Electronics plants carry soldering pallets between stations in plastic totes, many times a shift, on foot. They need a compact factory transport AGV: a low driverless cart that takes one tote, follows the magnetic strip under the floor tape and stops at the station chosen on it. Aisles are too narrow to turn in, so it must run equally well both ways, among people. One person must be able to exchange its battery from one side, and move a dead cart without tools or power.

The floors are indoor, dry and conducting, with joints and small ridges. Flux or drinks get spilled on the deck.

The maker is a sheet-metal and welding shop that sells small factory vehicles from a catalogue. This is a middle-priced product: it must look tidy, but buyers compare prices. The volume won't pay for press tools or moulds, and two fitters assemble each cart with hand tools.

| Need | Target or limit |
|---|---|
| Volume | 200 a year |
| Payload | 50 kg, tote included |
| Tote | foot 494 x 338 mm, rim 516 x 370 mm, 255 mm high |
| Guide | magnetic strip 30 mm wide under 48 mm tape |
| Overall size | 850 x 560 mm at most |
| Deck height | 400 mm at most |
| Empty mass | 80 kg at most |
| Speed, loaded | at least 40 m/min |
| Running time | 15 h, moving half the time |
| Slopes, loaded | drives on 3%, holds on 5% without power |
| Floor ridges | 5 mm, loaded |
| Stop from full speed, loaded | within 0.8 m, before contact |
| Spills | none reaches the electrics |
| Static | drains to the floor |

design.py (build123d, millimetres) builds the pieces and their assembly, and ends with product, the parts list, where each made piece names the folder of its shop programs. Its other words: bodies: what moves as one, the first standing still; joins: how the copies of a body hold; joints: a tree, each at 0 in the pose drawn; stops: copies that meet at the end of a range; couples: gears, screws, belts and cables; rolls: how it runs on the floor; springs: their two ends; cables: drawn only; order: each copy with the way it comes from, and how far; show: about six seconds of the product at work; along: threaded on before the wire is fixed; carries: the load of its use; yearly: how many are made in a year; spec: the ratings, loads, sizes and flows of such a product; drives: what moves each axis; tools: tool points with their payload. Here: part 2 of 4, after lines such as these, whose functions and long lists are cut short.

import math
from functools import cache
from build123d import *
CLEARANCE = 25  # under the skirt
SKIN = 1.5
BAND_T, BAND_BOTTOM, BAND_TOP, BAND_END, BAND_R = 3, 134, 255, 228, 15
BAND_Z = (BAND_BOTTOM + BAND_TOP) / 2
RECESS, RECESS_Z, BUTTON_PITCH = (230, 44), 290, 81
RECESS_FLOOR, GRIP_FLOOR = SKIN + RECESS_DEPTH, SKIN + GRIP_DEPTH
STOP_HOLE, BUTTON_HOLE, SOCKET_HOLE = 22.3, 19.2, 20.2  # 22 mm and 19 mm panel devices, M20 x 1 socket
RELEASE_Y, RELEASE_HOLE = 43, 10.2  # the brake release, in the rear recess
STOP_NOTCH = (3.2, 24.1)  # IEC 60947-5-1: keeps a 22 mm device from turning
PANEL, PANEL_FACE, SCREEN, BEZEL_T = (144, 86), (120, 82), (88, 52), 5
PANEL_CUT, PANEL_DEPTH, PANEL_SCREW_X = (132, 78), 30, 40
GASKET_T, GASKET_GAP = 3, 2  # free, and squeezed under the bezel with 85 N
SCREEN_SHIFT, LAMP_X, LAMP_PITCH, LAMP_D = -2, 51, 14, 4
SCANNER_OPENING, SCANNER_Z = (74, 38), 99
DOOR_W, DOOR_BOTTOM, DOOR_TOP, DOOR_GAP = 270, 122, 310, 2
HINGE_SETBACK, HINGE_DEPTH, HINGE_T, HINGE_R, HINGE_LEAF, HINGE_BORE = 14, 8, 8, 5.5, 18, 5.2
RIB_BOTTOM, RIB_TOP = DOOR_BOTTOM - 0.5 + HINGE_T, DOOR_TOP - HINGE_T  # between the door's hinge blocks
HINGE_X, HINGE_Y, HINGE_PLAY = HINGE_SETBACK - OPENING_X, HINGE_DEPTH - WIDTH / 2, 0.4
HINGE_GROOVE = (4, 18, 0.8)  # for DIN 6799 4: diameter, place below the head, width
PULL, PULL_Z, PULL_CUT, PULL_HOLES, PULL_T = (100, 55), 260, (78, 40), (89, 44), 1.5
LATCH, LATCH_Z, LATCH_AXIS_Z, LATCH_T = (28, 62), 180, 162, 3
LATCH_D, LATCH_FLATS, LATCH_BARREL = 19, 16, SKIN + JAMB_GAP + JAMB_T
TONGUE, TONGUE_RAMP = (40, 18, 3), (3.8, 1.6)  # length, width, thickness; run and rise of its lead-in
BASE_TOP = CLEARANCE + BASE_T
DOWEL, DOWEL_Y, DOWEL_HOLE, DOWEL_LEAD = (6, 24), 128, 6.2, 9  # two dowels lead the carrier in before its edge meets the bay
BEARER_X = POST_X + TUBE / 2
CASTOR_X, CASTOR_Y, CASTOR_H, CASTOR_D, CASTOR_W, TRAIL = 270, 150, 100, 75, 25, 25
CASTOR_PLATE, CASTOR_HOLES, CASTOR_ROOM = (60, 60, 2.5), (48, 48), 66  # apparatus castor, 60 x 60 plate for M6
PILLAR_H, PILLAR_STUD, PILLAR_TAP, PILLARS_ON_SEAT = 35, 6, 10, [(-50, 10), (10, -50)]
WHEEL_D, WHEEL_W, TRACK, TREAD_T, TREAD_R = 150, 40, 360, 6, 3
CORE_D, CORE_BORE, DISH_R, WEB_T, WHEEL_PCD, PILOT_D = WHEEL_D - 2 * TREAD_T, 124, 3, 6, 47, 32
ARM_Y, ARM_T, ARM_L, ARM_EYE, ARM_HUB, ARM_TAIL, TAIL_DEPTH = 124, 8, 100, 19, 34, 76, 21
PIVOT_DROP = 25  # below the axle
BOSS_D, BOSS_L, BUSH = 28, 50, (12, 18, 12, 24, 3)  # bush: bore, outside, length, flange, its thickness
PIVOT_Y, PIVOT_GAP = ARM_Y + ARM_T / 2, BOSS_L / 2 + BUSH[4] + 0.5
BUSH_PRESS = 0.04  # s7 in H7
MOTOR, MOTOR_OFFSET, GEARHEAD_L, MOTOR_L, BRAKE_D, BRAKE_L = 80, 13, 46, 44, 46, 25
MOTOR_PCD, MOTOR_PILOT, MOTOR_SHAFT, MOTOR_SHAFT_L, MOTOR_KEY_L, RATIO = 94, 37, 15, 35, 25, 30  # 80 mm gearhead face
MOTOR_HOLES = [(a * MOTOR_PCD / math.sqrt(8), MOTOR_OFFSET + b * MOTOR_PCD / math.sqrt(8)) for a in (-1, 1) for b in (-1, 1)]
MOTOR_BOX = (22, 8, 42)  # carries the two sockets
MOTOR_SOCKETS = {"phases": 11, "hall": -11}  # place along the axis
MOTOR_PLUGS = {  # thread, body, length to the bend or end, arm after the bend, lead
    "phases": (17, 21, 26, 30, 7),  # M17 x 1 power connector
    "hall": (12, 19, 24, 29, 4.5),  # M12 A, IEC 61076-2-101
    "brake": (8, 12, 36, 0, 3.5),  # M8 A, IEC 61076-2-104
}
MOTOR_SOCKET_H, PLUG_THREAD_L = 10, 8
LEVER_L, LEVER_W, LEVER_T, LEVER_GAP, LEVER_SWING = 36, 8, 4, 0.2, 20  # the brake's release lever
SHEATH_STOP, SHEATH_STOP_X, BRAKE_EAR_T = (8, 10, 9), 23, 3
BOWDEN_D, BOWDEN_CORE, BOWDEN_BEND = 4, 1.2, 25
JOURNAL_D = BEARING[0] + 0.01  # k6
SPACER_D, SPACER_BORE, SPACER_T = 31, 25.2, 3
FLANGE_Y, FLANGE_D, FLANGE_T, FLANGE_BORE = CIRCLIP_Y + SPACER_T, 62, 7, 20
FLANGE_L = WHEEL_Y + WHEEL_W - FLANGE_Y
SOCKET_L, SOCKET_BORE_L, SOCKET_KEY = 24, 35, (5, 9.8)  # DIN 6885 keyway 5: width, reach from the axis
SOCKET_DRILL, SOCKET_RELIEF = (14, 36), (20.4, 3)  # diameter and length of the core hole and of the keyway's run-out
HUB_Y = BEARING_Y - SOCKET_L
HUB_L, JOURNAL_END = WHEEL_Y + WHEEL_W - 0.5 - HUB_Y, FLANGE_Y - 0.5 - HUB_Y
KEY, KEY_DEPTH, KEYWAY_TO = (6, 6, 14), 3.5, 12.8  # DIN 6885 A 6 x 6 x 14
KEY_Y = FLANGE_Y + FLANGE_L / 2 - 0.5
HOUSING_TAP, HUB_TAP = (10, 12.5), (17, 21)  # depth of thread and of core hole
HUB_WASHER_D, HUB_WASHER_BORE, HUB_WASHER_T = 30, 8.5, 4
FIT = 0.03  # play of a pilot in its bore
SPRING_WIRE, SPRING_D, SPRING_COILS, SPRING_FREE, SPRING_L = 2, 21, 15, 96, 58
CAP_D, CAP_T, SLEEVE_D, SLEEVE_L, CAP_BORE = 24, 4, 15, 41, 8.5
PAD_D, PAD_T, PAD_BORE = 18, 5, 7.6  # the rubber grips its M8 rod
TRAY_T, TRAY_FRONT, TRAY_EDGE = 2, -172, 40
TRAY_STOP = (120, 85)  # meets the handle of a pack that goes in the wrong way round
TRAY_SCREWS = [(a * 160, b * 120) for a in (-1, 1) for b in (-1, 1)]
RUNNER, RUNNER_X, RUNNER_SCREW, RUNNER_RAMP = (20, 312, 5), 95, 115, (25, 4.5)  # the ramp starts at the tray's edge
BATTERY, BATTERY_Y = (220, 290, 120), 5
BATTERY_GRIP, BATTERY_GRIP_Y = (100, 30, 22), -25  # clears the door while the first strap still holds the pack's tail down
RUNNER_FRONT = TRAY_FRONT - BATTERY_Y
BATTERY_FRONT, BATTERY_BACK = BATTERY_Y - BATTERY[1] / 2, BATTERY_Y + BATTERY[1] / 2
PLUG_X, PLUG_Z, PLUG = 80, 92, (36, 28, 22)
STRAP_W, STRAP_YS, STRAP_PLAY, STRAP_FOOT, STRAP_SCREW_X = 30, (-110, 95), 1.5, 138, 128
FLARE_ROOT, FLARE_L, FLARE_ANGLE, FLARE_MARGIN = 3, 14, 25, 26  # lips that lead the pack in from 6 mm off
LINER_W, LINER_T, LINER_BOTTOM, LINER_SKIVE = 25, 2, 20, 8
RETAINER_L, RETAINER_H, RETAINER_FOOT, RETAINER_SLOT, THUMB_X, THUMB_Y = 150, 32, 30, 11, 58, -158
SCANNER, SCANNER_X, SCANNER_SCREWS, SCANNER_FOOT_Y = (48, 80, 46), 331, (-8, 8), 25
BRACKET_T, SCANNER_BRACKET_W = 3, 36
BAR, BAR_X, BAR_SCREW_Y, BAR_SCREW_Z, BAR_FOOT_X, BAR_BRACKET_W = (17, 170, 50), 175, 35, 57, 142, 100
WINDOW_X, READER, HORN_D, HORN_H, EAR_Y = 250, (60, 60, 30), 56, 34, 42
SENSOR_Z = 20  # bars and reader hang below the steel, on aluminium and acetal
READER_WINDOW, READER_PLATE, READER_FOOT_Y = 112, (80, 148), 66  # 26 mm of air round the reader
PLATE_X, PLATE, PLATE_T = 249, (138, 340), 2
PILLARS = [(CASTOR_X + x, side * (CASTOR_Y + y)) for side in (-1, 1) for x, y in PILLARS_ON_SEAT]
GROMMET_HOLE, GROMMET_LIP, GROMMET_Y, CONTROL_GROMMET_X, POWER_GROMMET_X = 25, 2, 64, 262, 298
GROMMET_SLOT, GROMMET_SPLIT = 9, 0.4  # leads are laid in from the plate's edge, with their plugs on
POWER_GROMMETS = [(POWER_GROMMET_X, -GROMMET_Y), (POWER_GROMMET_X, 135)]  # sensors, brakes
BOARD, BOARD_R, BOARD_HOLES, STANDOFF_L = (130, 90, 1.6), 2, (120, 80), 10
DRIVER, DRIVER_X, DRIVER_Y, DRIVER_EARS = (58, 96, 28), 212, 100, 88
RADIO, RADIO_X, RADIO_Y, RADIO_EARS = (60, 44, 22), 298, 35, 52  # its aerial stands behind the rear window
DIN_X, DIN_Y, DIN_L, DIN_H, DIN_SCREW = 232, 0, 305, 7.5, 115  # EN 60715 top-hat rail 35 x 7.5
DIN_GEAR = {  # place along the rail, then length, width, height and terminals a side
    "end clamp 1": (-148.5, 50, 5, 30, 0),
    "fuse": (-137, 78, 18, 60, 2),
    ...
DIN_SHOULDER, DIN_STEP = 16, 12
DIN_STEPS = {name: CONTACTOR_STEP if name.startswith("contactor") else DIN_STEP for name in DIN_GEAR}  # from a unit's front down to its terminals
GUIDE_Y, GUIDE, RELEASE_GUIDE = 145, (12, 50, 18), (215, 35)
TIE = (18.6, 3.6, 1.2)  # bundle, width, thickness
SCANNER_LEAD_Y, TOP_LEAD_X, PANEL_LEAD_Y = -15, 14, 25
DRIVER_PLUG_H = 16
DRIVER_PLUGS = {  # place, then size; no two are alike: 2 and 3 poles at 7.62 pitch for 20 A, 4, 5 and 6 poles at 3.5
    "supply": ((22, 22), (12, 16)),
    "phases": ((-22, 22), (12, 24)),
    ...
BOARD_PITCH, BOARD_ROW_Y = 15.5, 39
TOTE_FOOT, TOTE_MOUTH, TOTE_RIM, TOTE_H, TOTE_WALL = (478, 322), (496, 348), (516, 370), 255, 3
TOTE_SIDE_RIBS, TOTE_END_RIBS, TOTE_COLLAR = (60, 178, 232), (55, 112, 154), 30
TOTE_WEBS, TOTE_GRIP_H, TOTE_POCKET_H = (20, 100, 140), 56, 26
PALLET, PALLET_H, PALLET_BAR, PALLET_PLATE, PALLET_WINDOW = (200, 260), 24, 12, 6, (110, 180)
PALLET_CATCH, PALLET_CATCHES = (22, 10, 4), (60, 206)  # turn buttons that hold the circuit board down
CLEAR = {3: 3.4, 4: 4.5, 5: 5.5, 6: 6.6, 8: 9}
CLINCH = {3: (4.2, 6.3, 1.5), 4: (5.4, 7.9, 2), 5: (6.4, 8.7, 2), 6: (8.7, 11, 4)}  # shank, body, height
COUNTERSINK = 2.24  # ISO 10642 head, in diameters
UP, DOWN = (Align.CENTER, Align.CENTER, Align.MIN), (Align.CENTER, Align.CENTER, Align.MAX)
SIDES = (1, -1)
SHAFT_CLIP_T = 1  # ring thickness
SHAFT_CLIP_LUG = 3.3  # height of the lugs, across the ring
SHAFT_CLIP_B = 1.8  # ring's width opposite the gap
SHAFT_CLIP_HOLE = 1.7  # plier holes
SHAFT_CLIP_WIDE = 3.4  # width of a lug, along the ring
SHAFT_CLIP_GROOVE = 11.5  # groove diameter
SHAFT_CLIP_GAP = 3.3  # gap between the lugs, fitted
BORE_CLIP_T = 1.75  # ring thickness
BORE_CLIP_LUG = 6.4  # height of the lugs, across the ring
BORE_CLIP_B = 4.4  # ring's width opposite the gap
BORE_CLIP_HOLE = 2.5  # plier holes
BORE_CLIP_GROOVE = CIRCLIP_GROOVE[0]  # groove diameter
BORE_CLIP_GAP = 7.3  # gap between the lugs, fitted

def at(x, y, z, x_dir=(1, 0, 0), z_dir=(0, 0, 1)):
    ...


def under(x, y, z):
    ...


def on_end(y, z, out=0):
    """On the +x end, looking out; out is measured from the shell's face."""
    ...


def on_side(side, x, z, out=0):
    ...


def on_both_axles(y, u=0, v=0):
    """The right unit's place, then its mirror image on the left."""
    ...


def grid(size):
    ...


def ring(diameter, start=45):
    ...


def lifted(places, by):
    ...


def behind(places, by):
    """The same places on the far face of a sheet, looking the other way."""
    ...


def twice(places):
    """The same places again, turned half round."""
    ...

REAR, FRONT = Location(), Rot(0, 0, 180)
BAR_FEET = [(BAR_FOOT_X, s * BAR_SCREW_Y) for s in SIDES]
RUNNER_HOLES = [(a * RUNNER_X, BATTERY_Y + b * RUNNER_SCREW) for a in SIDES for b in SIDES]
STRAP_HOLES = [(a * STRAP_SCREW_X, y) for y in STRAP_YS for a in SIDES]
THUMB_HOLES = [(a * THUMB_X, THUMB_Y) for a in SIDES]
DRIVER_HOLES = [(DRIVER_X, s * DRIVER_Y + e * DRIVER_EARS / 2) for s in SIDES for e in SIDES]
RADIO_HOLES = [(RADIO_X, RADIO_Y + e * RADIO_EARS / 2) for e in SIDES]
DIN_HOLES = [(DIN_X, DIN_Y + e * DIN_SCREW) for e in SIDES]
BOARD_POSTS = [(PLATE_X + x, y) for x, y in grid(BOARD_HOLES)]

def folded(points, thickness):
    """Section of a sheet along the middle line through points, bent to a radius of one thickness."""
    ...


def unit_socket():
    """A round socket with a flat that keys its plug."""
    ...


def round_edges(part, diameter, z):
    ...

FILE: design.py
def make_hub_shaft():
    """The gearhead's shaft enters the socket at z = 0."""
    with BuildPart() as shaft:
        Cylinder(SPACER_D / 2, SOCKET_L, align=UP)
        Cylinder(JOURNAL_D / 2, JOURNAL_END, align=UP)
        Cylinder((FLANGE_BORE - FIT) / 2, HUB_L, align=UP)
        Cylinder(MOTOR_SHAFT / 2, SOCKET_BORE_L, align=UP, mode=Mode.SUBTRACT)
        chamfer([e for z in (0, -1) for e in shaft.edges().filter_by(GeomType.CIRCLE).group_by(Axis.Z)[z]], 0.5)
        chamfer(round_edges(shaft, JOURNAL_D, JOURNAL_END), 0.5)
        with Locations((0, 0, SOCKET_BORE_L)):  # chip room for the broach
            Cylinder(SOCKET_RELIEF[0] / 2, SOCKET_RELIEF[1], align=DOWN, mode=Mode.SUBTRACT)
        Cylinder(SOCKET_DRILL[0] / 2, SOCKET_DRILL[1], align=UP, mode=Mode.SUBTRACT)
        Box(SOCKET_KEY[1], SOCKET_KEY[0], SOCKET_BORE_L, align=(Align.MIN, Align.CENTER, Align.MIN), mode=Mode.SUBTRACT)
        with BuildSketch(Plane((FLANGE_BORE / 2, 0, KEY_Y - HUB_Y), (0, 0, 1), (1, 0, 0))):
            SlotOverall(KEY[2], KEY[0])
        extrude(amount=-KEY_DEPTH, mode=Mode.SUBTRACT)
        with Locations((0, 0, HUB_L)):
            Cylinder(8 / 2, HUB_TAP[0], align=DOWN, mode=Mode.SUBTRACT)
            Cylinder(6.8 / 2, HUB_TAP[1], align=DOWN, mode=Mode.SUBTRACT)
    return shaft.part


def make_bearing_spacer():
    with BuildPart() as spacer:
        Cylinder(SPACER_D / 2, SPACER_T, align=UP)
        Hole(SPACER_BORE / 2)
    return spacer.part


def make_wheel_flange():
    with BuildPart() as flange:
        Cylinder((PILOT_D - FIT) / 2, FLANGE_L, align=UP)
        with Locations((0, 0, FLANGE_L - WEB_T)):
            Cylinder(FLANGE_D / 2, FLANGE_T, align=DOWN)
        Hole(FLANGE_BORE / 2)
        chamfer([e for z in (0, -1) for e in flange.edges().filter_by(GeomType.CIRCLE).group_by(Axis.Z)[z]], 0.5)
        Box(KEYWAY_TO, KEY[0], FLANGE_L, align=(Align.MIN, Align.CENTER, Align.MIN), mode=Mode.SUBTRACT)
        with Locations(*ring(WHEEL_PCD)):
            Hole(6 / 2)
    return flange.part


def make_hub_washer():
    """Bridges the flange's bore and keyway, clear of the shaft's end, so that the end screw (20 N m) clamps flange and inner rings."""
    with BuildPart() as washer:
        Cylinder(HUB_WASHER_D / 2, HUB_WASHER_T, align=UP)
        Hole(HUB_WASHER_BORE / 2)
    return washer.part


def make_wheel_core():
    with BuildPart() as core:
        Cylinder(CORE_D / 2, WHEEL_W, align=UP)
        Cylinder(CORE_BORE / 2, WHEEL_W - WEB_T, align=UP, mode=Mode.SUBTRACT)
        fillet(round_edges(core, CORE_BORE, WHEEL_W - WEB_T), DISH_R)
        Hole(PILOT_D / 2)
        chamfer(round_edges(core, PILOT_D, WHEEL_W - WEB_T) + round_edges(core, CORE_BORE, 0), 0.5)
        with Locations(*ring(WHEEL_PCD)):
            Hole(CLEAR[6] / 2)
    return core.part


TREAD_CROWN = 0.4


def make_wheel_tread():
    """Slightly crowned; the wheel's maker casts it onto the blasted and primed core."""
    outer, shoulder = WHEEL_D / 2, WHEEL_D / 2 - TREAD_CROWN
    with BuildPart() as tread:
        with BuildSketch(Plane.XZ) as section:
            Polygon((CORE_D / 2, 0), (shoulder, 0), (outer, WHEEL_W / 2), (shoulder, WHEEL_W), (CORE_D / 2, WHEEL_W), align=None)
            fillet(section.vertices().group_by(Axis.X)[1], TREAD_R)
        revolve(axis=Axis.Z)
    return tread.part


def make_spring():
    with BuildPart() as spring:
        Cylinder(SPRING_D / 2, SPRING_L, align=UP)
        Hole(SPRING_D / 2 - SPRING_WIRE)
    return spring.part


def make_spring_cap():
    """Its sleeve guides the spring and ends the wheel's rise."""
    with BuildPart() as cap:
        Cylinder(CAP_D / 2, CAP_T, align=UP)
        Cylinder(SLEEVE_D / 2, SLEEVE_L, align=DOWN)
        chamfer(round_edges(cap, SLEEVE_D, -SLEEVE_L), 0.5)
        Hole(CAP_BORE / 2)
    return cap.part


def make_stop_pad():
    with BuildPart() as pad:
        Cylinder(PAD_D / 2, PAD_T, align=UP)
        Hole(PAD_BORE / 2)
    return pad.part


# The gear motor's origin is the middle of the output shaft on the mounting face.
ROTOR_Z = -GEARHEAD_L - MOTOR_L
BRAKE_BACK = ROTOR_Z - BRAKE_L
LEVER_Z = BRAKE_BACK - LEVER_GAP - LEVER_T / 2


def make_gearhead_case():
    with BuildPart() as case:
        with BuildSketch(), Locations((0, MOTOR_OFFSET)):
            RectangleRounded(MOTOR, MOTOR, 6)
        extrude(amount=-GEARHEAD_L)
        Cylinder((MOTOR_PILOT - FIT) / 2, 4, align=UP)
        chamfer(case.edges().group_by(Axis.Z)[-1], 0.5)
        with Locations((0, MOTOR_OFFSET - 2, -18)):  # gear chamber, its stages
            Cylinder(31, 22, align=DOWN, mode=Mode.SUBTRACT)
        with Locations((0, 0, 4)):
            Hole(MOTOR_SHAFT / 2 + 0.05, 24)
        with Locations(under(0, MOTOR_OFFSET, -GEARHEAD_L)):
            Hole(3.1, 8)
        with Locations(*MOTOR_HOLES):
            Hole(6 / 2, 15)
    return case.part


def make_gearhead_output():
    with BuildPart() as output:
        Cylinder((MOTOR_SHAFT - FIT) / 2, MOTOR_SHAFT_L, align=UP)
        chamfer(output.edges().group_by(Axis.Z)[-1], 0.5)
        Cylinder((MOTOR_SHAFT - FIT) / 2, 39.9, align=DOWN)
        with Locations((0, 0, -18.2)):
            Cylinder(9.5, 14, align=DOWN)
        with BuildSketch(Plane((MOTOR_SHAFT / 2 - 3, 0, MOTOR_SHAFT_L - 1 - MOTOR_KEY_L / 2), (0, 0, 1), (1, 0, 0))):  # its key
            SlotOverall(MOTOR_KEY_L, SOCKET_KEY[0])
        extrude(amount=SOCKET_KEY[0])
    return output.part


# The mouths of the sockets, about the rotor's axis
MOUTHS = {name: at(0, MOTOR / 2 + MOTOR_BOX[1] + MOTOR_SOCKET_H, ROTOR_Z + MOTOR_L / 2 + along, z_dir=(0, 1, 0)) for name, along in MOTOR_SOCKETS.items()}
MOUTHS["brake"] = at(0, 1 - BRAKE_D / 2 - MOTOR_SOCKET_H, ROTOR_Z - BRAKE_L / 2, z_dir=(0, -1, 0))


def motor_socket(name):
    """A threaded shell with its mouth at the origin; the keyed insert stays undrawn."""
    d = MOTOR_PLUGS[name][0]
    with BuildPart() as shell:
        Cylinder(d / 2, MOTOR_SOCKET_H, align=DOWN)
        Hole(d / 2 - 1.5, PLUG_THREAD_L)
    return shell.part


def motor_plug(name):
    """The socket's mouth is at the origin. An angled plug's arm lies along x; it is set in quarter turns to the key."""
    d, body, length, arm, lead = MOTOR_PLUGS[name]
    with BuildPart() as plug:
        with Locations((0, 0, -PLUG_THREAD_L)):
            Cylinder(body / 2, length + (body / 2 if arm else 0), align=UP)
        fillet(plug.edges().group_by(Axis.Z)[-1], 2)
        Cylinder(d / 2, PLUG_THREAD_L, align=DOWN, mode=Mode.SUBTRACT)  # its ring nut
        if arm:
            with Locations(at(0, 0, length - PLUG_THREAD_L, (0, 1, 0), (1, 0, 0))):
                Cone(body / 2 - 2.5, lead / 2 + 2, arm, align=UP)
    return plug.part


def make_phase_plug():
    return motor_plug("phases")


def make_hall_plug():
    return motor_plug("hall")


def make_brake_plug():
    return motor_plug("brake")


def make_motor_stator():
    """About the rotor's axis; it goes on the square gearhead in any of four positions."""
    with BuildPart() as stator:
        with BuildSketch(Plane.XY.offset(-GEARHEAD_L)):
            RectangleRounded(MOTOR, MOTOR, 6)
        extrude(amount=-MOTOR_L)
        with BuildSketch(Plane.XY.offset(ROTOR_Z)), GridLocations(MOTOR, 7, 2, 9):  # cooling ribs
            Rectangle(8, 3)
        extrude(amount=MOTOR_L - 8, mode=Mode.SUBTRACT)
        with Locations((0, MOTOR / 2, ROTOR_Z + MOTOR_L / 2)):
            Box(*MOTOR_BOX, align=(Align.CENTER, Align.MIN, Align.CENTER))
        for name in MOTOR_SOCKETS:
            add(MOUTHS[name] * motor_socket(name))
        with Locations((0, 0, ROTOR_Z + MOTOR_L / 2)):
            Cylinder(20.5, 28, mode=Mode.SUBTRACT)
            Cylinder(3.05, MOTOR_L, mode=Mode.SUBTRACT)
    return stator.part


def make_motor_rotor():
    with BuildPart() as rotor:
        with Locations((0, MOTOR_OFFSET, ROTOR_Z + MOTOR_L / 2)):
            Cylinder(20, 27.6)
        with Locations((0, MOTOR_OFFSET, -20)):
            Cylinder(3, -20 - ROTOR_Z + 12, align=DOWN)
    return rotor.part


def make_brake_body():
    """About the rotor's axis. It has a stop for the release cable's sheath on each side of the lever, and so serves either wheel."""
    with BuildPart() as body:
        with Locations((0, 0, ROTOR_Z)):
            Cylinder(BRAKE_D / 2, BRAKE_L, align=DOWN)
        with BuildSketch(Plane.XY.offset(BRAKE_BACK)):
            ear, foot = SHEATH_STOP_X + SHEATH_STOP[0] / 2, -LEVER_L - SHEATH_STOP[1] / 2
            Polygon((-BRAKE_D / 2 + 2, 0), (-ear, foot + SHEATH_STOP[1]), (-ear, foot), (ear, foot), (ear, foot + SHEATH_STOP[1]), (BRAKE_D / 2 - 2, 0), align=None)
        extrude(amount=BRAKE_EAR_T)
        with Locations((0, -LEVER_L, BRAKE_BACK + BRAKE_EAR_T)), GridLocations(2 * SHEATH_STOP_X, 0, 2, 1):
            Box(*SHEATH_STOP, align=DOWN)
        with Locations(at(0, -LEVER_L, LEVER_Z, (0, 1, 0), (1, 0, 0))):
            Cylinder(BOWDEN_CORE, 2 * ear, mode=Mode.SUBTRACT)
        with Locations((0, 0, ROTOR_Z)):
            Cylinder(17, 4.2, align=DOWN, mode=Mode.SUBTRACT)
            Cylinder(5.8, BRAKE_L, align=DOWN, mode=Mode.SUBTRACT)
        add(MOUTHS["brake"] * motor_socket("brake"))
    return body.part


def make_brake_lever():
    """Turned either way, its cam draws the armature off the disc; a spring of its own turns it back with 10 N at the nipple."""
    with BuildPart() as lever:
        with BuildSketch(Plane.XY.offset(LEVER_Z)):
            Circle(10)
            with Locations((0, -LEVER_L / 2)):
                SlotCenterToCenter(LEVER_L, LEVER_W, rotation=90)
            with Locations((0, -LEVER_L)):  # for the cable's nipple
                Circle(LEVER_W / 4, mode=Mode.SUBTRACT)
        extrude(amount=LEVER_T / 2, both=True)
        with Locations((0, 0, LEVER_Z)):
            Cylinder(5.75, 10, align=UP)
        with Locations(at(0, -LEVER_L, LEVER_Z, (0, 1, 0), (1, 0, 0))):
            Cylinder(BOWDEN_CORE / 2 + 0.2, 2 * LEVER_W, mode=Mode.SUBTRACT)
    return lever.part


def make_brake_disc():
    with BuildPart() as disc, Locations((0, MOTOR_OFFSET, ROTOR_Z - 0.1)):
        Cylinder(16.5, 4, align=DOWN)
        Cylinder(5.25, 8, align=DOWN)
        Hole(3)
    return disc.part


# ======== Castor: the plate's top is at z = 0, the wheel trails at +x

CASTOR_AXLE = at(TRAIL, 0, CASTOR_D / 2 - CASTOR_H, z_dir=(0, 1, 0))
CASTOR_HUB, FORK_T, FORK_TOP = 28, 2.5, -11.5


def make_castor_plate():
    with BuildPart() as plate:
        Box(*CASTOR_PLATE, align=DOWN)
        fillet(plate.edges().filter_by(Axis.Z), 6)
        with Locations(*grid(CASTOR_HOLES)):
            Hole(CLEAR[6] / 2)
        with Locations(under(0, 0, -CASTOR_PLATE[2])):  # upper ball race
            Cone(18, 23, 4.4, align=UP)
        Cylinder(5, FORK_T + 0.2 - FORK_TOP, align=DOWN)  # king pin, riveted under the fork
        with Locations(under(0, 0, FORK_TOP - FORK_T - 0.2)):
            Cone(7.5, 5, 2.4, align=UP)
    return plate.part


def make_castor_fork():
    with BuildPart() as fork:
        with BuildSketch(Plane.YZ), Locations((0, FORK_TOP - CASTOR_H)):
            RectangleRounded(CASTOR_HUB + 2 * FORK_T, 2 * CASTOR_H, 2.5 * FORK_T)
            RectangleRounded(CASTOR_HUB, 2 * CASTOR_H - 2 * FORK_T, 1.5 * FORK_T, mode=Mode.SUBTRACT)
        extrude(amount=CASTOR_D, both=True)
        with BuildSketch(Plane.XZ):
            axle = CASTOR_AXLE.position.Z
            Polygon((-25, FORK_TOP), (-25, FORK_TOP - 9), (TRAIL - 8, axle - 7), (TRAIL + 10, axle - 7), (TRAIL + 10, axle + 5), (25, FORK_TOP), align=None)
        extrude(amount=CASTOR_D, both=True, mode=Mode.INTERSECT)
        with Locations((0, 0, FORK_TOP)):  # lower ball race
            Cone(25, 23, 4.5, align=UP)
            Cylinder(5.1, 20, mode=Mode.SUBTRACT)
        with Locations(CASTOR_AXLE):
            Cylinder(4, CASTOR_HUB + 2 * FORK_T)
        with Locations(*[CASTOR_AXLE * Rot(turn, 0, 0) * Pos(0, 0, CASTOR_HUB / 2 + FORK_T) for turn in (0, 180)]):  # the axle's rivet heads
            Cone(6.5, 4, 2, align=UP)
    return fork.part


def make_castor_wheel():
    with BuildPart() as wheel:
        with Locations(CASTOR_AXLE):
            Cylinder(CASTOR_D / 2, CASTOR_W)
        fillet(wheel.edges().filter_by(GeomType.CIRCLE), 4)
        with Locations(*[CASTOR_AXLE * Pos(0, 0, s * CASTOR_W / 2) for s in SIDES]):
            Cylinder(25, 14, mode=Mode.SUBTRACT)
        with Locations(CASTOR_AXLE):
            Cylinder(9, CASTOR_HUB - 0.4)
            Hole(4.1)
    return wheel.part


# ======== Battery bay


def make_battery_tray():
    """Its rear edge is folded up as the end stop."""
    stop = BATTERY_BACK + TRAY_T / 2
    with BuildPart() as tray:
        extrude(Plane.YZ * folded([(TRAY_FRONT, -TRAY_T / 2), (stop, -TRAY_T / 2), (stop, TRAY_EDGE)], TRAY_T), amount=BEARER_X, both=True)
        with BuildSketch(Plane.XZ.offset(-stop)) as tongue:
            Polygon(*[(s * (TRAY_STOP[0] / 2 + spread), z) for s in SIDES for spread, z in [(TRAY_EDGE, TRAY_EDGE), (0, TRAY_STOP[1])][::s]], align=None)
            fillet(tongue.vertices().group_by(Axis.Y)[-1], 10)
        extrude(amount=TRAY_T / 2, both=True)
        with Locations(*TRAY_SCREWS):  # wide, for the frame's welding
            Hole(CLEAR[5] / 2)
        with Locations(*RUNNER_HOLES, *STRAP_HOLES):
            Hole(CLINCH[4][0] / 2)
        with Locations(*THUMB_HOLES):
            Hole(CLINCH[5][0] / 2)
    return tray.part


def make_battery_runner():
    with BuildPart() as runner:
        with BuildSketch(), Locations((0, RUNNER_FRONT)):
            RectangleRounded(*RUNNER[:2], 4, align=(Align.CENTER, Align.MIN))
        extrude(amount=-RUNNER[2])
        with BuildSketch(Plane.YZ), Locations((RUNNER_FRONT, 0)):
            Polygon((0, 0), (0, -RUNNER_RAMP[1]), (RUNNER_RAMP[0], 0), align=None)
        extrude(amount=RUNNER[0], both=True, mode=Mode.SUBTRACT)
        with GridLocations(0, 2 * RUNNER_SCREW, 1, 2):
            CounterSinkHole(CLEAR[4] / 2, COUNTERSINK * 4 / 2 + 0.3, RUNNER[2], 90)
    return runner.part


def make_battery_strap():
    side, top = BATTERY[0] / 2 + STRAP_PLAY + TRAY_T / 2, RUNNER[2] + BATTERY[2] + STRAP_PLAY + TRAY_T / 2
    half = [(STRAP_FOOT, TRAY_T / 2), (side, TRAY_T / 2), (side, top)]
    knee, turn = STRAP_W / 2 + FLARE_ROOT, math.radians(FLARE_ANGLE)
    lip = folded([(0, 0), (knee, 0), (knee + FLARE_L * math.cos(turn), FLARE_L * math.sin(turn))], TRAY_T)
    with BuildPart() as strap:
        extrude(Plane.XZ * folded(half + [(-x, z) for x, z in half[::-1]], TRAY_T), amount=STRAP_W / 2, both=True)
        extrude(Plane((0, 0, top), (0, -1, 0), (-1, 0, 0)) * lip, amount=side - FLARE_MARGIN, both=True)
        for s in SIDES:
            extrude(Plane((s * side, 0, top / 2), (0, -1, 0), (0, 0, s)) * lip, amount=top / 2 - FLARE_MARGIN, both=True)
        with GridLocations(2 * STRAP_SCREW_X, 0, 2, 1):
            Hole(CLEAR[4] / 2)
    return strap.part


def make_strap_liner():
    """Felt, drawn free, with its leading edge skived; the pack slides in and squeezes it by a quarter."""
    side, top = BATTERY[0] / 2 + STRAP_PLAY, RUNNER[2] + BATTERY[2] + STRAP_PLAY
    with BuildPart() as liner:
        with BuildSketch(Plane.XZ) as section:
            with Locations((0, LINER_BOTTOM)):
                Rectangle(2 * side, top - LINER_BOTTOM, align=(Align.CENTER, Align.MIN))
                fillet(section.vertices().group_by(Axis.Y)[-1], TRAY_T)
                Rectangle(2 * (side - LINER_T), top - LINER_T - LINER_BOTTOM, align=(Align.CENTER, Align.MIN), mode=Mode.SUBTRACT)
        extrude(amount=LINER_W / 2, both=True)
        for depth, left in ((0, 0.6), (LINER_SKIVE, LINER_T)):
            with BuildSketch(Plane.XZ.offset(LINER_W / 2 - depth)):
                Rectangle(2 * (side - left), top - left, align=(Align.CENTER, Align.MIN))
        loft(ruled=True, mode=Mode.SUBTRACT)
    return liner.part


def make_battery_retainer():
    face = BATTERY_FRONT - TRAY_T / 2
    with BuildPart() as retainer:
        extrude(Plane.YZ * folded([(BATTERY_FRONT - RETAINER_FOOT, TRAY_T / 2), (face, TRAY_T / 2), (face, RETAINER_H)], TRAY_T), amount=RETAINER_L / 2, both=True)
        with BuildSketch(), Locations(*THUMB_HOLES):  # it is pushed up to the pack, then clamped
            SlotOverall(RETAINER_SLOT, CLEAR[5], rotation=90)
        extrude(amount=TRAY_T, mode=Mode.SUBTRACT)
    return retainer.part


def make_battery():
    with BuildPart() as battery:
        Box(*BATTERY, align=UP)
        fillet(battery.edges(), 4)
        with BuildSketch(Plane.XY.offset(BATTERY[2])), Locations((0, BATTERY_GRIP_Y)):  # for the second hand
            SlotOverall(*BATTERY_GRIP[:2])
        extrude(amount=-BATTERY_GRIP[2], mode=Mode.SUBTRACT)
        with BuildLine(Plane.XY.offset(0.6 * BATTERY[2])) as handle:
            FilletPolyline((-40, -BATTERY[1] / 2), (-40, -BATTERY[1] / 2 - 28), (40, -BATTERY[1] / 2 - 28), (40, -BATTERY[1] / 2), radius=10)
        with BuildSketch(Plane(handle.line @ 0, z_dir=handle.line % 0)):
            Circle(4)
        sweep(path=handle.line)
        with Locations((PLUG_X, -BATTERY[1] / 2, PLUG_Z)):  # keyed socket
            Box(PLUG[0] - 8, 24, PLUG[2] - 8, mode=Mode.SUBTRACT)
    return battery.part


def make_battery_plug():
    with BuildPart() as plug:
        Box(*PLUG, align=(Align.CENTER, Align.MAX, Align.CENTER))
        fillet(plug.edges().filter_by(Axis.Y), 2)
        Box(PLUG[0] - 8, 12, PLUG[2] - 8, align=(Align.CENTER, Align.MIN, Align.CENTER))
    return plug.part


# ======== Sensors


def make_scanner_bracket():
    """The scanner tilts about its front screws and is clamped in the slots."""
    cheek, top, level = (SCANNER[1] + BRACKET_T) / 2, SCANNER_Z + 12 - BASE_TOP, SCANNER_Z - BASE_TOP
    with BuildPart() as bracket:
        extrude(Plane.YZ * folded([(-cheek, top), (-cheek, BRACKET_T / 2), (cheek, BRACKET_T / 2), (cheek, top)], BRACKET_T), amount=SCANNER_BRACKET_W / 2, both=True)
        with GridLocations(0, 2 * SCANNER_FOOT_Y, 1, 2):
            Hole(CLEAR[4] / 2)
        with BuildSketch(Plane.XZ):
            with Locations((SCANNER_SCREWS[1], level)):
                Circle(CLEAR[4] / 2)
            with Locations((SCANNER_SCREWS[0], level)):
                SlotOverall(8, CLEAR[4], rotation=90)
        extrude(amount=SCANNER[1], both=True, mode=Mode.SUBTRACT)
    return bracket.part


SCANNER_HOLES = [at(x, s * SCANNER[1] / 2, 0, z_dir=(0, s, 0)) for s in SIDES for x in SCANNER_SCREWS]


def make_scanner():
    with BuildPart() as scanner:
        Box(*SCANNER)
        fillet(scanner.edges().filter_by(Axis.X), 2)
        with Locations(*SCANNER_HOLES):
            Hole(4 / 2, 9)
        with Locations(*[at(-SCANNER[0] / 2, s * SCANNER_LEAD_Y, 0, (0, s, 0), (-1, 0, 0)) for s in SIDES]):  # to the board, and to the safety relay
            add(unit_socket())
    return scanner.part


BAR_BACK = BAR_X - BAR[0] / 2


def make_bar_bracket():
    """The slots set the bar's height over the strip."""
    face = BAR_BACK - BRACKET_T / 2
    with BuildPart() as bracket:
        extrude(Plane.XZ * folded([(BAR_FOOT_X - 10, BRACKET_T / 2), (face, BRACKET_T / 2), (face, BAR_SCREW_Z + 14 - BASE_TOP)], BRACKET_T), amount=BAR_BRACKET_W / 2, both=True)
        with Locations(*BAR_FEET):
            Hole(CLEAR[4] / 2)
        with BuildSketch(Plane.YZ.offset(BAR_BACK)), Locations((0, BAR_SCREW_Z - BASE_TOP)), GridLocations(2 * BAR_SCREW_Y, 0, 2, 1):
            SlotOverall(14, CLEAR[4], rotation=90)
        extrude(amount=-BRACKET_T, mode=Mode.SUBTRACT)
    return bracket.part


BAR_HOLES = [at(-BAR[0] / 2, s * BAR_SCREW_Y, BAR_SCREW_Z - SENSOR_Z, (0, 1, 0), (-1, 0, 0)) for s in SIDES]


def make_magnetic_bar():
    with BuildPart() as bar:
        Box(*BAR, align=UP)
        fillet(bar.edges().filter_by(Axis.Z), 2)
        with Locations(*BAR_HOLES):
            Hole(4 / 2, 9)
        add(at(BAR[0] / 2, -GROMMET_Y, BAR_SCREW_Z - SENSOR_Z, (0, 1, 0), (1, 0, 0)) * unit_socket())
    return bar.part


EAR_T = 3


def ears():
    with BuildSketch() as sketch:
        SlotCenterToCenter(2 * EAR_Y, 16, rotation=90)
        with GridLocations(0, 2 * EAR_Y, 1, 2):
            Circle(CLEAR[4] / 2, mode=Mode.SUBTRACT)
    return sketch.sketch


def make_tag_reader():
    face = SENSOR_Z - BASE_TOP - BRACKET_T
    with BuildPart() as reader:
        with BuildSketch(Plane.XY.offset(face)):
            RectangleRounded(*READER[:2], 5)
        extrude(amount=READER[2])
        extrude(ears(), amount=EAR_T)
        add(Pos(0, -TOP_LEAD_X, face + READER[2]) * unit_socket())
    return reader.part


def make_reader_plate():
    with BuildPart() as plate:
        with BuildSketch():
            RectangleRounded(*READER_PLATE, 8)
            RectangleRounded(READER[0] + 1, READER[1] + 1, 5, mode=Mode.SUBTRACT)
            with Locations(*[(0, s * y) for s in SIDES for y in (EAR_Y, READER_FOOT_Y)]):
                Circle(CLEAR[4] / 2, mode=Mode.SUBTRACT)
        extrude(amount=BRACKET_T)
    return plate.part


def make_horn():
    with BuildPart() as horn:
        Cylinder(HORN_D / 2, HORN_H, align=UP)
        fillet(horn.edges().group_by(Axis.Z)[-1], 6)
        extrude(ears(), amount=EAR_T)
        Cone(HORN_D / 2 - 5, 8, 16, align=UP, mode=Mode.SUBTRACT)
        add(Pos(TOP_LEAD_X, 0, HORN_H) * unit_socket())
    return horn.part


def make_floor_strap():
    with BuildPart() as strap:
        extrude(Plane.XZ * folded([(-10, -1), (12, -1), (40, 1 - CLEARANCE), (52, 1 - CLEARANCE)], 2), amount=10, both=True)
        Hole(CLEAR[4] / 2)
    return strap.part


# ======== Electrics


def electrical_plate(grommets, holes):
    with BuildPart() as plate:
        with BuildSketch():
            with Locations((PLATE_X, 0)):
                RectangleRounded(*PLATE, 6)
            for d, places in [(CLEAR[5], PILLARS), (GROMMET_HOLE, grommets), *holes]:
                with Locations(*places):
                    Circle(d / 2, mode=Mode.SUBTRACT)
            with Locations(*grommets):
                Rectangle(PLATE[0], GROMMET_SLOT, align=(Align.MIN, Align.CENTER), mode=Mode.SUBTRACT)
        extrude(amount=PLATE_T)
    return plate.part


def make_control_plate():
    return electrical_plate([(CONTROL_GROMMET_X, s * GROMMET_Y) for s in SIDES], [(CLINCH[3][0], BOARD_POSTS + DRIVER_HOLES)])


def make_power_plate():
    return electrical_plate(POWER_GROMMETS, [(CLINCH[4][0], DIN_HOLES), (CLINCH[3][0], RADIO_HOLES)])


def make_controller_board():
    with BuildPart() as board:
        with BuildSketch():
            RectangleRounded(*BOARD[:2], BOARD_R)
            with GridLocations(*BOARD_HOLES, 2, 2):
                Circle(3.2 / 2, mode=Mode.SUBTRACT)
        extrude(amount=BOARD[2])
    return board.part

def make_motor_driver():
    with BuildPart() as driver:
        Box(*DRIVER[:2], EAR_T, align=UP)
        Box(DRIVER[0], DRIVER_EARS - 10, DRIVER[2], align=UP)
        with Locations((0, 0, DRIVER[2])), GridLocations(6, 0, 5, 1):  # fins between its two rows of plugs
            Box(3, DRIVER[1], 12, mode=Mode.SUBTRACT)
        with GridLocations(0, DRIVER_EARS, 1, 2):
            Hole(CLEAR[3] / 2)
        for (x, y), (across, along) in DRIVER_PLUGS.values():  # each socket with its latched plug in it
            with Locations((x, y, DRIVER[2])):
                Box(across + 1.5, along + 1.5, DRIVER_PLUG_H / 2, align=UP)
                Box(across, along, DRIVER_PLUG_H, align=UP)
    return driver.part


def make_radio():
    with BuildPart() as radio:
        Box(*RADIO[:2], EAR_T, align=UP)
        Box(RADIO_EARS - 10, *RADIO[1:], align=UP)
        with Locations((12, 0, 0)):  # aerial
            Cylinder(4, 85, align=UP)
        with GridLocations(RADIO_EARS, 0, 2, 1):
            Hole(CLEAR[3] / 2)
        add(Pos(-TOP_LEAD_X, 0, RADIO[2]) * unit_socket())
    return radio.part


def make_din_rail():
    with BuildPart() as rail:
        with BuildSketch(Plane.XZ):
            half = [(13.5, 0), (13.5, DIN_H - 1), (17.5, DIN_H - 1), (17.5, DIN_H), (12.5, DIN_H), (12.5, 1)]
            Polygon(*half, *[(-x, z) for x, z in half[::-1]], align=None)
        extrude(amount=DIN_L / 2, both=True)
        with GridLocations(0, 2 * DIN_SCREW, 1, 2):
            Hole(CLEAR[4] / 2)
    return rail.part


def din_unit(name):
    """A unit whose foot snaps on the 35 mm rail, with a row of terminals on each shoulder."""
    _, length, width, height, poles = DIN_GEAR[name]
    with BuildPart() as unit:
        with Locations((0, 0, DIN_H)):
            Box(length, width, height - DIN_STEPS[name], align=UP)
            Box(length - 2 * DIN_SHOULDER, width, height, align=UP)
        with BuildSketch(Plane.XZ):
            Polygon((17.5, DIN_H), (17.5, DIN_H - 1), (17, DIN_H - 1), (17.6, DIN_H - 4), (19, DIN_H - 4), (19, DIN_H), align=None)
            mirror(about=Plane.YZ)
        extrude(amount=width / 2, both=True)
        if poles:
            with Locations((0, 0, DIN_H + height - DIN_STEPS[name])), GridLocations(length - DIN_SHOULDER, width / poles, 2, poles):
                Hole(2.3, 1)
    return unit.part


def make_fuse_holder():
    return din_unit("fuse")


def make_fuse_terminal():
    return din_unit("logic fuse")


def make_end_clamp():
    return din_unit("end clamp 1")


def make_terminal_blocks():
    return din_unit("terminals")


def make_brake_terminals():
    return din_unit("brake terminals")


def make_converter():
    return din_unit("converter")


def make_safety_relay():
    return din_unit("relay")


def make_brake_relay():
    return din_unit("brake relay")


def make_contactor():
    return din_unit("contactor 1")


def make_cable_tie():
    """Round the bundle above a grommet, it takes the motor leads' pull off the driver's plugs."""
    with BuildPart() as tie:
        Cylinder(TIE[0] / 2 + TIE[2], TIE[1], align=UP)
        with Locations((0, TIE[0] / 2 + 3, 0)):  # its head
            Box(6, 5, TIE[1] + 2, align=UP)
        Hole(TIE[0] / 2)
    return tie.part


def make_cable_guide():
    with BuildPart() as guide:
        Box(*GUIDE, align=DOWN)
        with Locations((0, 0, -2)):
            Box(GUIDE[0], GUIDE[1] - 4, GUIDE[2] - 3.5, align=DOWN, mode=Mode.SUBTRACT)
    return guide.part


# ======== Panel devices: the panel's face is at z = 0, the operator at +z


def make_panel_case():
    with BuildPart() as case:
        with BuildSketch(Plane.XY.offset(GASKET_GAP)):
            RectangleRounded(*PANEL, 6)
        extrude(amount=BEZEL_T - GASKET_GAP)
        fillet(case.edges().group_by(Axis.Z)[-1], 1.5)
        with Locations((0, 0, BEZEL_T)):
            Box(*PANEL_FACE, 1.5, align=DOWN, mode=Mode.SUBTRACT)
        with BuildSketch(Plane.XY.offset(GASKET_GAP)):
            RectangleRounded(PANEL_CUT[0] - 1, PANEL_CUT[1] - 1, 2)
        extrude(amount=-PANEL_DEPTH - GASKET_GAP)
        with Locations(*[under(s * PANEL_SCREW_X, 0, -PANEL_DEPTH) for s in SIDES]):
            Hole(4 / 2, 9)
        add(under(BOARD_ROW_Y, PANEL_LEAD_Y, -PANEL_DEPTH) * unit_socket())
    return case.part


def make_panel_gasket():
    with BuildPart() as gasket:
        with BuildSketch(Plane.XY.offset(GASKET_GAP)):
            RectangleRounded(*PANEL, 6)
            RectangleRounded(*PANEL_CUT, 2, mode=Mode.SUBTRACT)
        extrude(amount=-GASKET_T)
    return gasket.part


LAMPS = [(LAMP_X, i * LAMP_PITCH) for i in (1, 0, -1)]


def make_panel_face():
    with BuildPart() as face:
        with BuildSketch(Plane.XY.offset(BEZEL_T)):
            Rectangle(*PANEL_FACE)
            with Locations((SCREEN_SHIFT, 0)):
                Rectangle(*SCREEN, mode=Mode.SUBTRACT)
            with Locations(*LAMPS):
                Circle(LAMP_D / 2, mode=Mode.SUBTRACT)
        extrude(amount=-1.5)
    return face.part


def make_panel_screen():
    with BuildPart() as screen, Locations((SCREEN_SHIFT, 0, BEZEL_T - 1.5)):
        Box(*SCREEN, 1, align=UP)
    return screen.part


def make_panel_lamp():
    with BuildPart() as lamp, Locations((0, 0, BEZEL_T)):
        Cylinder(LAMP_D / 2, 1.5, align=DOWN)
    return lamp.part


def make_panel_clamp():
    """Stands on the shell's inner face and draws the panel onto its gasket."""
    leg, back = PANEL_CUT[0] / 2 + 8, -PANEL_DEPTH - TRAY_T / 2
    with BuildPart() as clamp:
        extrude(Plane.XZ * folded([(-leg, -BAND_T - SKIN), (-leg, back), (leg, back), (leg, -BAND_T - SKIN)], TRAY_T), amount=12, both=True)
        with Locations(*[(s * PANEL_SCREW_X, 0, -PANEL_DEPTH) for s in SIDES]):
            Hole(CLEAR[4] / 2)
    return clamp.part


MUSHROOM_D, MUSHROOM_H, MUSHROOM_RISE, MUSHROOM_TRAVEL, COLLAR_D, COLLAR_H = 35, 15, 27, 5, 29.5, 6
DEVICE_D, DEVICE_NECK, DEVICE_DEPTH, CAM_STAGE = 22, 13, 47, 46
BUTTON_D, BUTTON_BARREL, BUTTON_CAP, BUTTON_TRAVEL, BUTTON_DEPTH = 22, 19, 16, 2.5, 34


def make_mushroom_body():
    with BuildPart() as body:
        Cylinder(COLLAR_D / 2, COLLAR_H, align=UP)
        fillet(body.edges().group_by(Axis.Z)[-1], 1.2)
        Cylinder(DEVICE_D / 2, DEVICE_NECK, align=DOWN)
        Box(STOP_NOTCH[0] - 0.4, STOP_NOTCH[1] - STOP_HOLE / 2 - 0.3, SKIN - 0.2, align=(Align.CENTER, Align.MIN, Align.MAX))  # its key
        with Locations((0, 0, COLLAR_H)):
            Hole(9.1, MUSHROOM_TRAVEL + 3)
    return body.part


def make_mushroom_head():
    with BuildPart() as head:
        with Locations((0, 0, MUSHROOM_RISE)):
            Cylinder(MUSHROOM_D / 2, MUSHROOM_H, align=DOWN)
        fillet(head.edges().group_by(Axis.Z)[-1], 5)
        fillet(head.edges().group_by(Axis.Z)[0], 1.5)
        with Locations((0, 0, COLLAR_H - 3)):
            Cylinder(9, MUSHROOM_RISE - COLLAR_H, align=UP)
    return head.part


def make_contact_block():
    with BuildPart() as contacts:
        with Locations((0, 0, -DEVICE_NECK)):
            Box(COLLAR_D, COLLAR_D, 6, align=DOWN)
        fillet(contacts.edges().filter_by(Axis.Z), 2)
        with Locations((0, 0, -DEVICE_NECK - 6)), GridLocations(0, 10, 1, 2):
            Box(38, 9.7, DEVICE_DEPTH - DEVICE_NECK - 6, align=DOWN)
        with Locations(under(0, 0, -DEVICE_DEPTH)), GridLocations(28, 10, 2, 2):
            Hole(3, 1)
    return contacts.part


def make_cam_stage():
    """The main switch's contact; each of its terminals takes two wires."""
    with BuildPart() as stage:
        with BuildSketch(Plane.XY.offset(-DEVICE_NECK)):
            RectangleRounded(CAM_STAGE, CAM_STAGE, 8)
        extrude(amount=DEVICE_NECK - DEVICE_DEPTH)
        with BuildSketch(Plane.XY.offset(-DEVICE_DEPTH)):
            with GridLocations(28, 0, 2, 1):
                SlotOverall(16, 6, rotation=90)
        extrude(amount=1, mode=Mode.SUBTRACT)
    return stage.part


def make_switch_knob():
    with BuildPart() as knob:
        with Locations((0, 0, COLLAR_H - 3)):
            Cylinder(9, 3.2, align=UP)
        with Locations((0, 0, COLLAR_H + 0.2)):
            Cylinder(13, 3, align=UP)
            with BuildSketch(Plane.XY.offset(COLLAR_H + 0.2)):
                SlotOverall(28, 7, rotation=90)
        extrude(amount=12)
    return knob.part


def make_button_body():
    with BuildPart() as body:
        Cylinder(BUTTON_D / 2, 2, align=UP)
        chamfer(body.edges().group_by(Axis.Z)[-1], 0.8)
        Cylinder(BUTTON_BARREL / 2, 16, align=DOWN)
        Cylinder(BUTTON_BARREL / 2 - 1, BUTTON_DEPTH, align=DOWN)
        with Locations((0, 0, 2)):
            Hole(BUTTON_CAP / 2 + 0.1, 2.5 + BUTTON_TRAVEL)
    return body.part


def make_button_cap():
    with BuildPart() as cap:
        with Locations((0, 0, -0.5)):
            Cylinder(BUTTON_CAP / 2, 3, align=UP)
        fillet(cap.edges().group_by(Axis.Z)[-1], 0.5)
    return cap.part


def make_charge_socket():
    with BuildPart() as socket:
        Cylinder(12, 3, align=UP)
        Cylinder(10, 20, align=DOWN)
        with Locations((0, 0, 3)), GridLocations(9, 0, 2, 1):
            Hole(1.5, 10)
        with Locations((0, 5.5, 3)):  # the plug's third pin opens the break contact
            Hole(1, 10)
    return socket.part


RELEASE_BOX, RELEASE_BUSH, RELEASE_ROD, RELEASE_BAR, RELEASE_RISE = (24, 28, 24), (10, 6), 6, (9, 36), 20
RELEASE_OUTLETS, OUTLET_DEPTH, OUTLET_L, ROLLER_R = (6, -6), 21, 8, 6  # right brake, left brake
RELEASE_STROKE = round(LEVER_L * math.radians(LEVER_SWING), 1)


def make_release_body():
    """Inside it two rollers turn the cables downward, and a stop ends the handle's stroke; a nut sets each outlet's free play."""
    with BuildPart() as body:
        with Locations((0, 0, -SKIN)):
            Box(*RELEASE_BOX, align=DOWN)
            fillet(body.edges().filter_by(Axis.Z), 3)
            Cylinder(RELEASE_BUSH[0] / 2, SKIN + RELEASE_BUSH[1], align=UP)
        with Locations(*[at(x, -RELEASE_BOX[1] / 2, -OUTLET_DEPTH, z_dir=(0, -1, 0)) for x in RELEASE_OUTLETS]):
            Cylinder(BOWDEN_D, OUTLET_L, align=UP)
        with Locations((0, 0, RELEASE_BUSH[1])):
            Hole(RELEASE_ROD / 2 + 0.05, RELEASE_BUSH[1] + RELEASE_BOX[2] - 2)
    return body.part


def make_release_handle():
    with BuildPart() as handle:
        with Locations(at(0, 0, RELEASE_RISE, z_dir=(0, 1, 0))):
            Cylinder(RELEASE_BAR[0] / 2, RELEASE_BAR[1])
        fillet(handle.edges().filter_by(GeomType.CIRCLE), 3)
        with Locations((0, 0, RELEASE_RISE)):
            Cylinder(RELEASE_ROD / 2, RELEASE_RISE + RELEASE_BOX[2] - 2, align=DOWN)
    return handle.part


# ======== Load


def make_tote():
    def walls(grow, bottom):
        with BuildPart() as part:
            for z in (bottom, TOTE_H):
                with BuildSketch(Plane.XY.offset(z)):
                    RectangleRounded(*[a + (b - a) * z / TOTE_H + 2 * grow for a, b in zip(TOTE_FOOT, TOTE_MOUTH)], 10 + grow)
            loft(ruled=True)
        return part.part

    with BuildPart() as tote:
        for plane, places, width in ((Plane.XZ, TOTE_SIDE_RIBS, 9), (Plane.YZ, TOTE_END_RIBS, 5)):
            with BuildSketch(plane), Locations(*[(s * p, 0) for p in places for s in SIDES]):
                Rectangle(width, TOTE_H - TOTE_COLLAR, align=(Align.CENTER, Align.MIN))
            extrude(amount=TOTE_RIM[0], both=True)
        with Locations((0, 0, TOTE_H - 2 * TOTE_COLLAR)):  # top of the label field
            Box(TOTE_RIM[0], 2 * TOTE_END_RIBS[0], 4)
        with BuildSketch():  # foot flange, broken under the label fields
            Rectangle(*TOTE_RIM)
            Rectangle(TOTE_RIM[0], 2 * TOTE_END_RIBS[0], mode=Mode.SUBTRACT)
        extrude(amount=5)
        add(walls(8, 0), mode=Mode.INTERSECT)
        add(walls(0, 0))
        for z, t in ((TOTE_H, 10), (TOTE_H - TOTE_COLLAR + 4, 5)):  # double rim
            with BuildSketch(Plane.XY.offset(z)):
                RectangleRounded(*TOTE_RIM, 18)
            extrude(amount=-t)
        with BuildSketch(Plane.XY.offset(TOTE_H - TOTE_COLLAR / 2 - 1.5)):  # a third rib round the corners
            RectangleRounded(TOTE_RIM[0] - 2, TOTE_RIM[1] - 2, 17)
            Rectangle(2 * TOTE_SIDE_RIBS[1], TOTE_RIM[1], mode=Mode.SUBTRACT)
            Rectangle(TOTE_RIM[0], 2 * TOTE_END_RIBS[1], mode=Mode.SUBTRACT)
        extrude(amount=-3)
        with Locations((0, 0, TOTE_H - TOTE_COLLAR)):  # webs between the rims
            with Locations(*[(s * x, 0) for x in TOTE_SIDE_RIBS[:2] + TOTE_WEBS for s in SIDES]):
                Box(4, TOTE_RIM[1] - 1, TOTE_COLLAR - 2, align=UP)
            with Locations(*[(0, s * TOTE_END_RIBS[1]) for s in SIDES]):
                Box(TOTE_RIM[0] - 1, 4, TOTE_COLLAR - 2, align=UP)
        with Locations((0, 0, TOTE_H - 2)):  # a grip at each end
            Box(TOTE_RIM[0] - 2, 2 * TOTE_END_RIBS[0], TOTE_GRIP_H, align=DOWN)
        with Locations((0, 0, TOTE_H - 12)):  # hollow from inside
            Box(TOTE_RIM[0] - 2 - 2 * TOTE_WALL, 2 * (TOTE_END_RIBS[0] - TOTE_WALL), TOTE_POCKET_H, align=DOWN, mode=Mode.SUBTRACT)
        add(walls(-TOTE_WALL, TOTE_WALL), mode=Mode.SUBTRACT)
    return tote.part


def make_pallet_frame():
    with BuildPart() as frame:
        with BuildSketch(Plane.XY.offset(PALLET_PLATE)):
            Rectangle(*PALLET)
            Rectangle(PALLET[0] - 2 * PALLET_BAR, PALLET[1] - 2 * PALLET_BAR, mode=Mode.SUBTRACT)
        extrude(amount=PALLET_H - PALLET_PLATE)
    return frame.part


def make_pallet_plate():
    with BuildPart() as plate:
        with BuildSketch():
            Rectangle(*PALLET)
            Rectangle(*PALLET_WINDOW, mode=Mode.SUBTRACT)
            with GridLocations(PALLET_WINDOW[0], 34, 2, 5):
                Rectangle(18, 16, mode=Mode.SUBTRACT)
        extrude(amount=PALLET_PLATE)
        length, width, high = PALLET_CATCH
        for x, y in grid(PALLET_CATCHES):
            with BuildSketch(Plane.XY.offset(PALLET_PLATE)), Locations((x, y - math.copysign(length - width, y) / 2)):
                SlotOverall(length, width, rotation=90)
            extrude(amount=high)
            with Locations((x, y, PALLET_PLATE + high)):  # its screw's head
                Cone(4, 3, 3, align=UP)
    return plate.part


# ======== Standard parts


def screw_shank(d, length):
    with BuildPart() as shank:
        Cylinder(d / 2, length, align=DOWN)
        chamfer(shank.edges().group_by(Axis.Z)[0], 0.12 * d)
    return shank.part


def hex_key(across, top, depth):
    with BuildPart() as key:
        with BuildSketch(Plane.XY.offset(top)):
            RegularPolygon(across / 2, 6, major_radius=False)
        extrude(amount=-depth)
    return key.part


@cache
def make_cap_screw(d, length):
    head, key = {3: (5.5, 2.5), 4: (7, 3), 5: (8.5, 4), 6: (10, 5)}[d]
    with BuildPart() as screw:
        Cylinder(head / 2, d, align=UP)
        add(screw_shank(d, length))
        add(hex_key(key, d, 0.55 * d), mode=Mode.SUBTRACT)
    return screw.part


@cache
def make_button_screw(d, length):
    head, key = {3: (5.7, 2), 4: (7.6, 2.5), 6: (10.5, 4), 8: (14, 5)}[d]
    high = 0.55 * d
    with BuildPart() as screw:
        with BuildSketch(Plane.XZ):
            with BuildLine():
                Polyline((0.2 * head, high), (0, high), (0, 0), (head / 2, 0), (head / 2, 0.15 * high))
                RadiusArc((head / 2, 0.15 * high), (0.2 * head, high), -0.55 * head)
            make_face()
        revolve(axis=Axis.Z)
        add(screw_shank(d, length))
        add(hex_key(key, high, 0.6 * high), mode=Mode.SUBTRACT)
    return screw.part


@cache
def make_flat_screw(d, length):
    with BuildPart() as screw:
        Cone(d / 2, COUNTERSINK * d / 2, (COUNTERSINK - 1) * d / 2, align=DOWN)
        add(screw_shank(d, length))
        add(hex_key({4: 2.5, 5: 3}[d], 0, 0.4 * d), mode=Mode.SUBTRACT)
    return screw.part


def make_thumb_screw():
    with BuildPart() as screw:
        Cylinder(5, 7.5, align=UP)
        with Locations((0, 0, 7.5)):
            Cylinder(10, 4, align=UP)
        add(screw_shank(5, 10))
    return screw.part


def make_dowel():
    with BuildPart() as dowel:
        Cylinder(DOWEL[0] / 2, DOWEL[1], align=UP)
        chamfer(dowel.edges().filter_by(GeomType.CIRCLE), 0.6)
    return dowel.part


@cache
def make_nut(d, across, high):
    with BuildPart() as nut:
        add(hex_key(across, high, high))
        Hole(d / 2)
    return nut.part


@cache
def make_lock_nut(d):
    across, hexagon, high = {4: (7, 3.2, 5), 8: (13, 6.8, 9.2)}[d]
    with BuildPart() as nut:
        add(hex_key(across, hexagon, hexagon))
        Cylinder(across / 2 - 0.5, high, align=UP)
        Hole(d / 2)
    return nut.part


@cache
def make_clinch_nut(d):
    shank, body, high = CLINCH[d]
    with BuildPart() as nut:
        Cylinder(body / 2, high, align=UP)
        Cylinder(shank / 2, 0.9, align=DOWN)
        Hole(d / 2)
    return nut.part


@cache
def make_ring(bore, outside, high):
    """Washers, standoffs and bearing rings."""
    with BuildPart() as part:
        Cylinder(outside / 2, high, align=UP)
        Hole(bore / 2)
    return part.part


def make_pillar():
    with BuildPart() as pillar:
        add(hex_key(7, PILLAR_H, PILLAR_H))
        add(screw_shank(4, PILLAR_STUD))
        with Locations((0, 0, PILLAR_H)):
            Hole(4 / 2, PILLAR_TAP)
    return pillar.part


def make_bush():
    bore, outside, length, flange, t = BUSH
    with BuildPart() as bush:
        Cylinder(flange / 2, t, align=UP)
        Cylinder((outside + BUSH_PRESS) / 2, length - t, align=DOWN)
        Hole(bore / 2)
        chamfer(bush.edges().filter_by(GeomType.CIRCLE).group_by(Axis.Z)[0], 0.4)
    return bush.part


def make_key():
    with BuildPart() as key:
        with BuildSketch():
            SlotOverall(KEY[2], KEY[0])
        extrude(amount=KEY[1])
        chamfer(key.edges().group_by(Axis.Z)[0] + key.edges().group_by(Axis.Z)[-1], 0.3)
    return key.part


def make_shaft_clip_ring():
    inner = SHAFT_CLIP_GROOVE / 2  # it sits on the groove's floor
    across = SHAFT_CLIP_GAP / 2 + SHAFT_CLIP_WIDE / 2  # from the middle to a plier hole
    with BuildPart() as ring:
        with BuildSketch() as flat:
            with Locations((0, 0.2 * SHAFT_CLIP_B)):
                Circle(inner + 0.8 * SHAFT_CLIP_B)  # off centre: the ring thins towards its lugs
            with Locations((-across, -0.6 * inner), (across, -0.6 * inner)):
                Rectangle(SHAFT_CLIP_WIDE, inner + SHAFT_CLIP_LUG, align=(Align.CENTER, Align.MAX))
            Circle(inner + SHAFT_CLIP_LUG, mode=Mode.INTERSECT)
            Circle(inner, mode=Mode.SUBTRACT)
            Rectangle(SHAFT_CLIP_GAP, inner + 2 * SHAFT_CLIP_LUG, align=(Align.CENTER, Align.MAX), mode=Mode.SUBTRACT)
            fillet(flat.vertices(), 0.15 * SHAFT_CLIP_B)
            down = math.sqrt((inner + SHAFT_CLIP_LUG - SHAFT_CLIP_HOLE) ** 2 - across**2)
            with Locations((-across, -down), (across, -down)):
                Circle(SHAFT_CLIP_HOLE / 2, mode=Mode.SUBTRACT)  # for the pliers
        extrude(amount=SHAFT_CLIP_T)
    return ring.part


def make_bore_clip_ring():
    outer = BORE_CLIP_GROOVE / 2  # it presses on the groove's floor
    reach, across = outer - BORE_CLIP_LUG + BORE_CLIP_HOLE, BORE_CLIP_GAP / 2 + BORE_CLIP_HOLE  # a plier hole from the middle of the ring, and of the gap
    turn = math.asin(across / reach)
    with BuildPart() as ring:
        with BuildSketch() as flat:
            Circle(outer + BORE_CLIP_B)
            with Locations((0, -0.2 * BORE_CLIP_B)):
                Circle(outer - 0.8 * BORE_CLIP_B, mode=Mode.SUBTRACT)  # off centre: the ring thins towards its lugs
            with Locations(Location((0, 0, 0), (0, 0, math.degrees(turn)))):
                with Locations((-BORE_CLIP_GAP / 4, -outer)):
                    Rectangle(2 * BORE_CLIP_HOLE + BORE_CLIP_GAP / 2, 2 * BORE_CLIP_LUG)
            mirror(about=Plane.YZ)
            Circle(outer, mode=Mode.INTERSECT)
            Rectangle(BORE_CLIP_GAP, 2 * outer, align=(Align.CENTER, Align.MAX), mode=Mode.SUBTRACT)
            fillet(flat.vertices(), 0.2 * BORE_CLIP_B)
            with Locations(*[(side * across, -reach * math.cos(turn)) for side in (-1, 1)]):
                Circle(BORE_CLIP_HOLE / 2, mode=Mode.SUBTRACT)  # for the pliers
        extrude(amount=BORE_CLIP_T)
    return ring.part


def make_e_clip():
    with BuildPart() as clip:
        with BuildSketch():
            Circle(9 / 2)
            Circle(HINGE_GROOVE[0] / 2, mode=Mode.SUBTRACT)
            Rectangle(3.3, 9, align=(Align.CENTER, Align.MAX), mode=Mode.SUBTRACT)
        extrude(amount=0.7)
    return clip.part


def make_grommet(hole, bore, sheet, lip):
    with BuildPart() as grommet:
        with Locations((0, 0, lip / 2), (0, 0, -sheet - lip / 2)):
            Cylinder(hole / 2 + 1.5 * lip, lip)
        Cylinder(hole / 2, sheet, align=DOWN)
        Hole(bore / 2)
    return grommet.part


def make_plate_grommet():
    with BuildPart() as grommet:
        add(make_grommet(GROMMET_HOLE, 19, PLATE_T, GROMMET_LIP))
        Box(GROMMET_SPLIT, GROMMET_HOLE, GROMMET_HOLE, align=(Align.CENTER, Align.MIN, Align.CENTER), mode=Mode.SUBTRACT)
    return grommet.part


# ======== Where the copies stand

ALONG_X, ALONG_Y = dict(x_dir=(0, 1, 0), z_dir=(1, 0, 0)), dict(z_dir=(0, 1, 0))
DOOR = on_side(-1, 0, 0)
PULL_AT, LATCH_AT = DOOR * Pos(0, PULL_Z), DOOR * Pos(0, LATCH_AXIS_Z)
PULL_SCREWS = [PULL_AT * Pos(x, y) for x, y in grid(PULL_HOLES)]
HINGE_BLOCKS = [at(HINGE_X, HINGE_Y, z) for z in (RIB_BOTTOM - HINGE_T, RIB_TOP)]
HINGE_LUGS = [at(HINGE_X, HINGE_Y, z) for z in (RIB_BOTTOM - 2 * HINGE_T, DOOR_TOP + 1)]  # the door stands on the lower one
HINGE_PINS = lifted([at(HINGE_X, HINGE_Y, RIB_BOTTOM), under(HINGE_X, HINGE_Y, RIB_TOP)], HINGE_PLAY)
TONGUE_BACK = behind([LATCH_AT], LATCH_BARREL + TONGUE[2])[0]
PANEL_AT = FRONT * on_end(0, BAND_Z, BAND_T)
PANEL_SCREWS = behind([PANEL_AT * Pos(s * PANEL_SCREW_X, 0) for s in SIDES], PANEL_DEPTH + TRAY_T)
SWITCH_AT, REAR_STOP_AT, SOCKET_AT, START_AT, FRONT_STOP_AT, HALT_AT = twice([on_end(i * BUTTON_PITCH, RECESS_Z, -RECESS_FLOOR) for i in (-1, 0, 1)])
STOPS, RELEASE_AT = [REAR_STOP_AT, FRONT_STOP_AT], on_end(RELEASE_Y, RECESS_Z, -RECESS_FLOOR)
GEAR_MOTORS, BOSSES = on_both_axles(ARM_Y), on_both_axles(PIVOT_Y, ARM_L, -PIVOT_DROP)
STATORS = [p * Pos(0, MOTOR_OFFSET) * Rot(0, 0, -s * 90) for p, s in zip(GEAR_MOTORS, SIDES)]  # motor sockets to the front, the brake's socket and lever to the rear
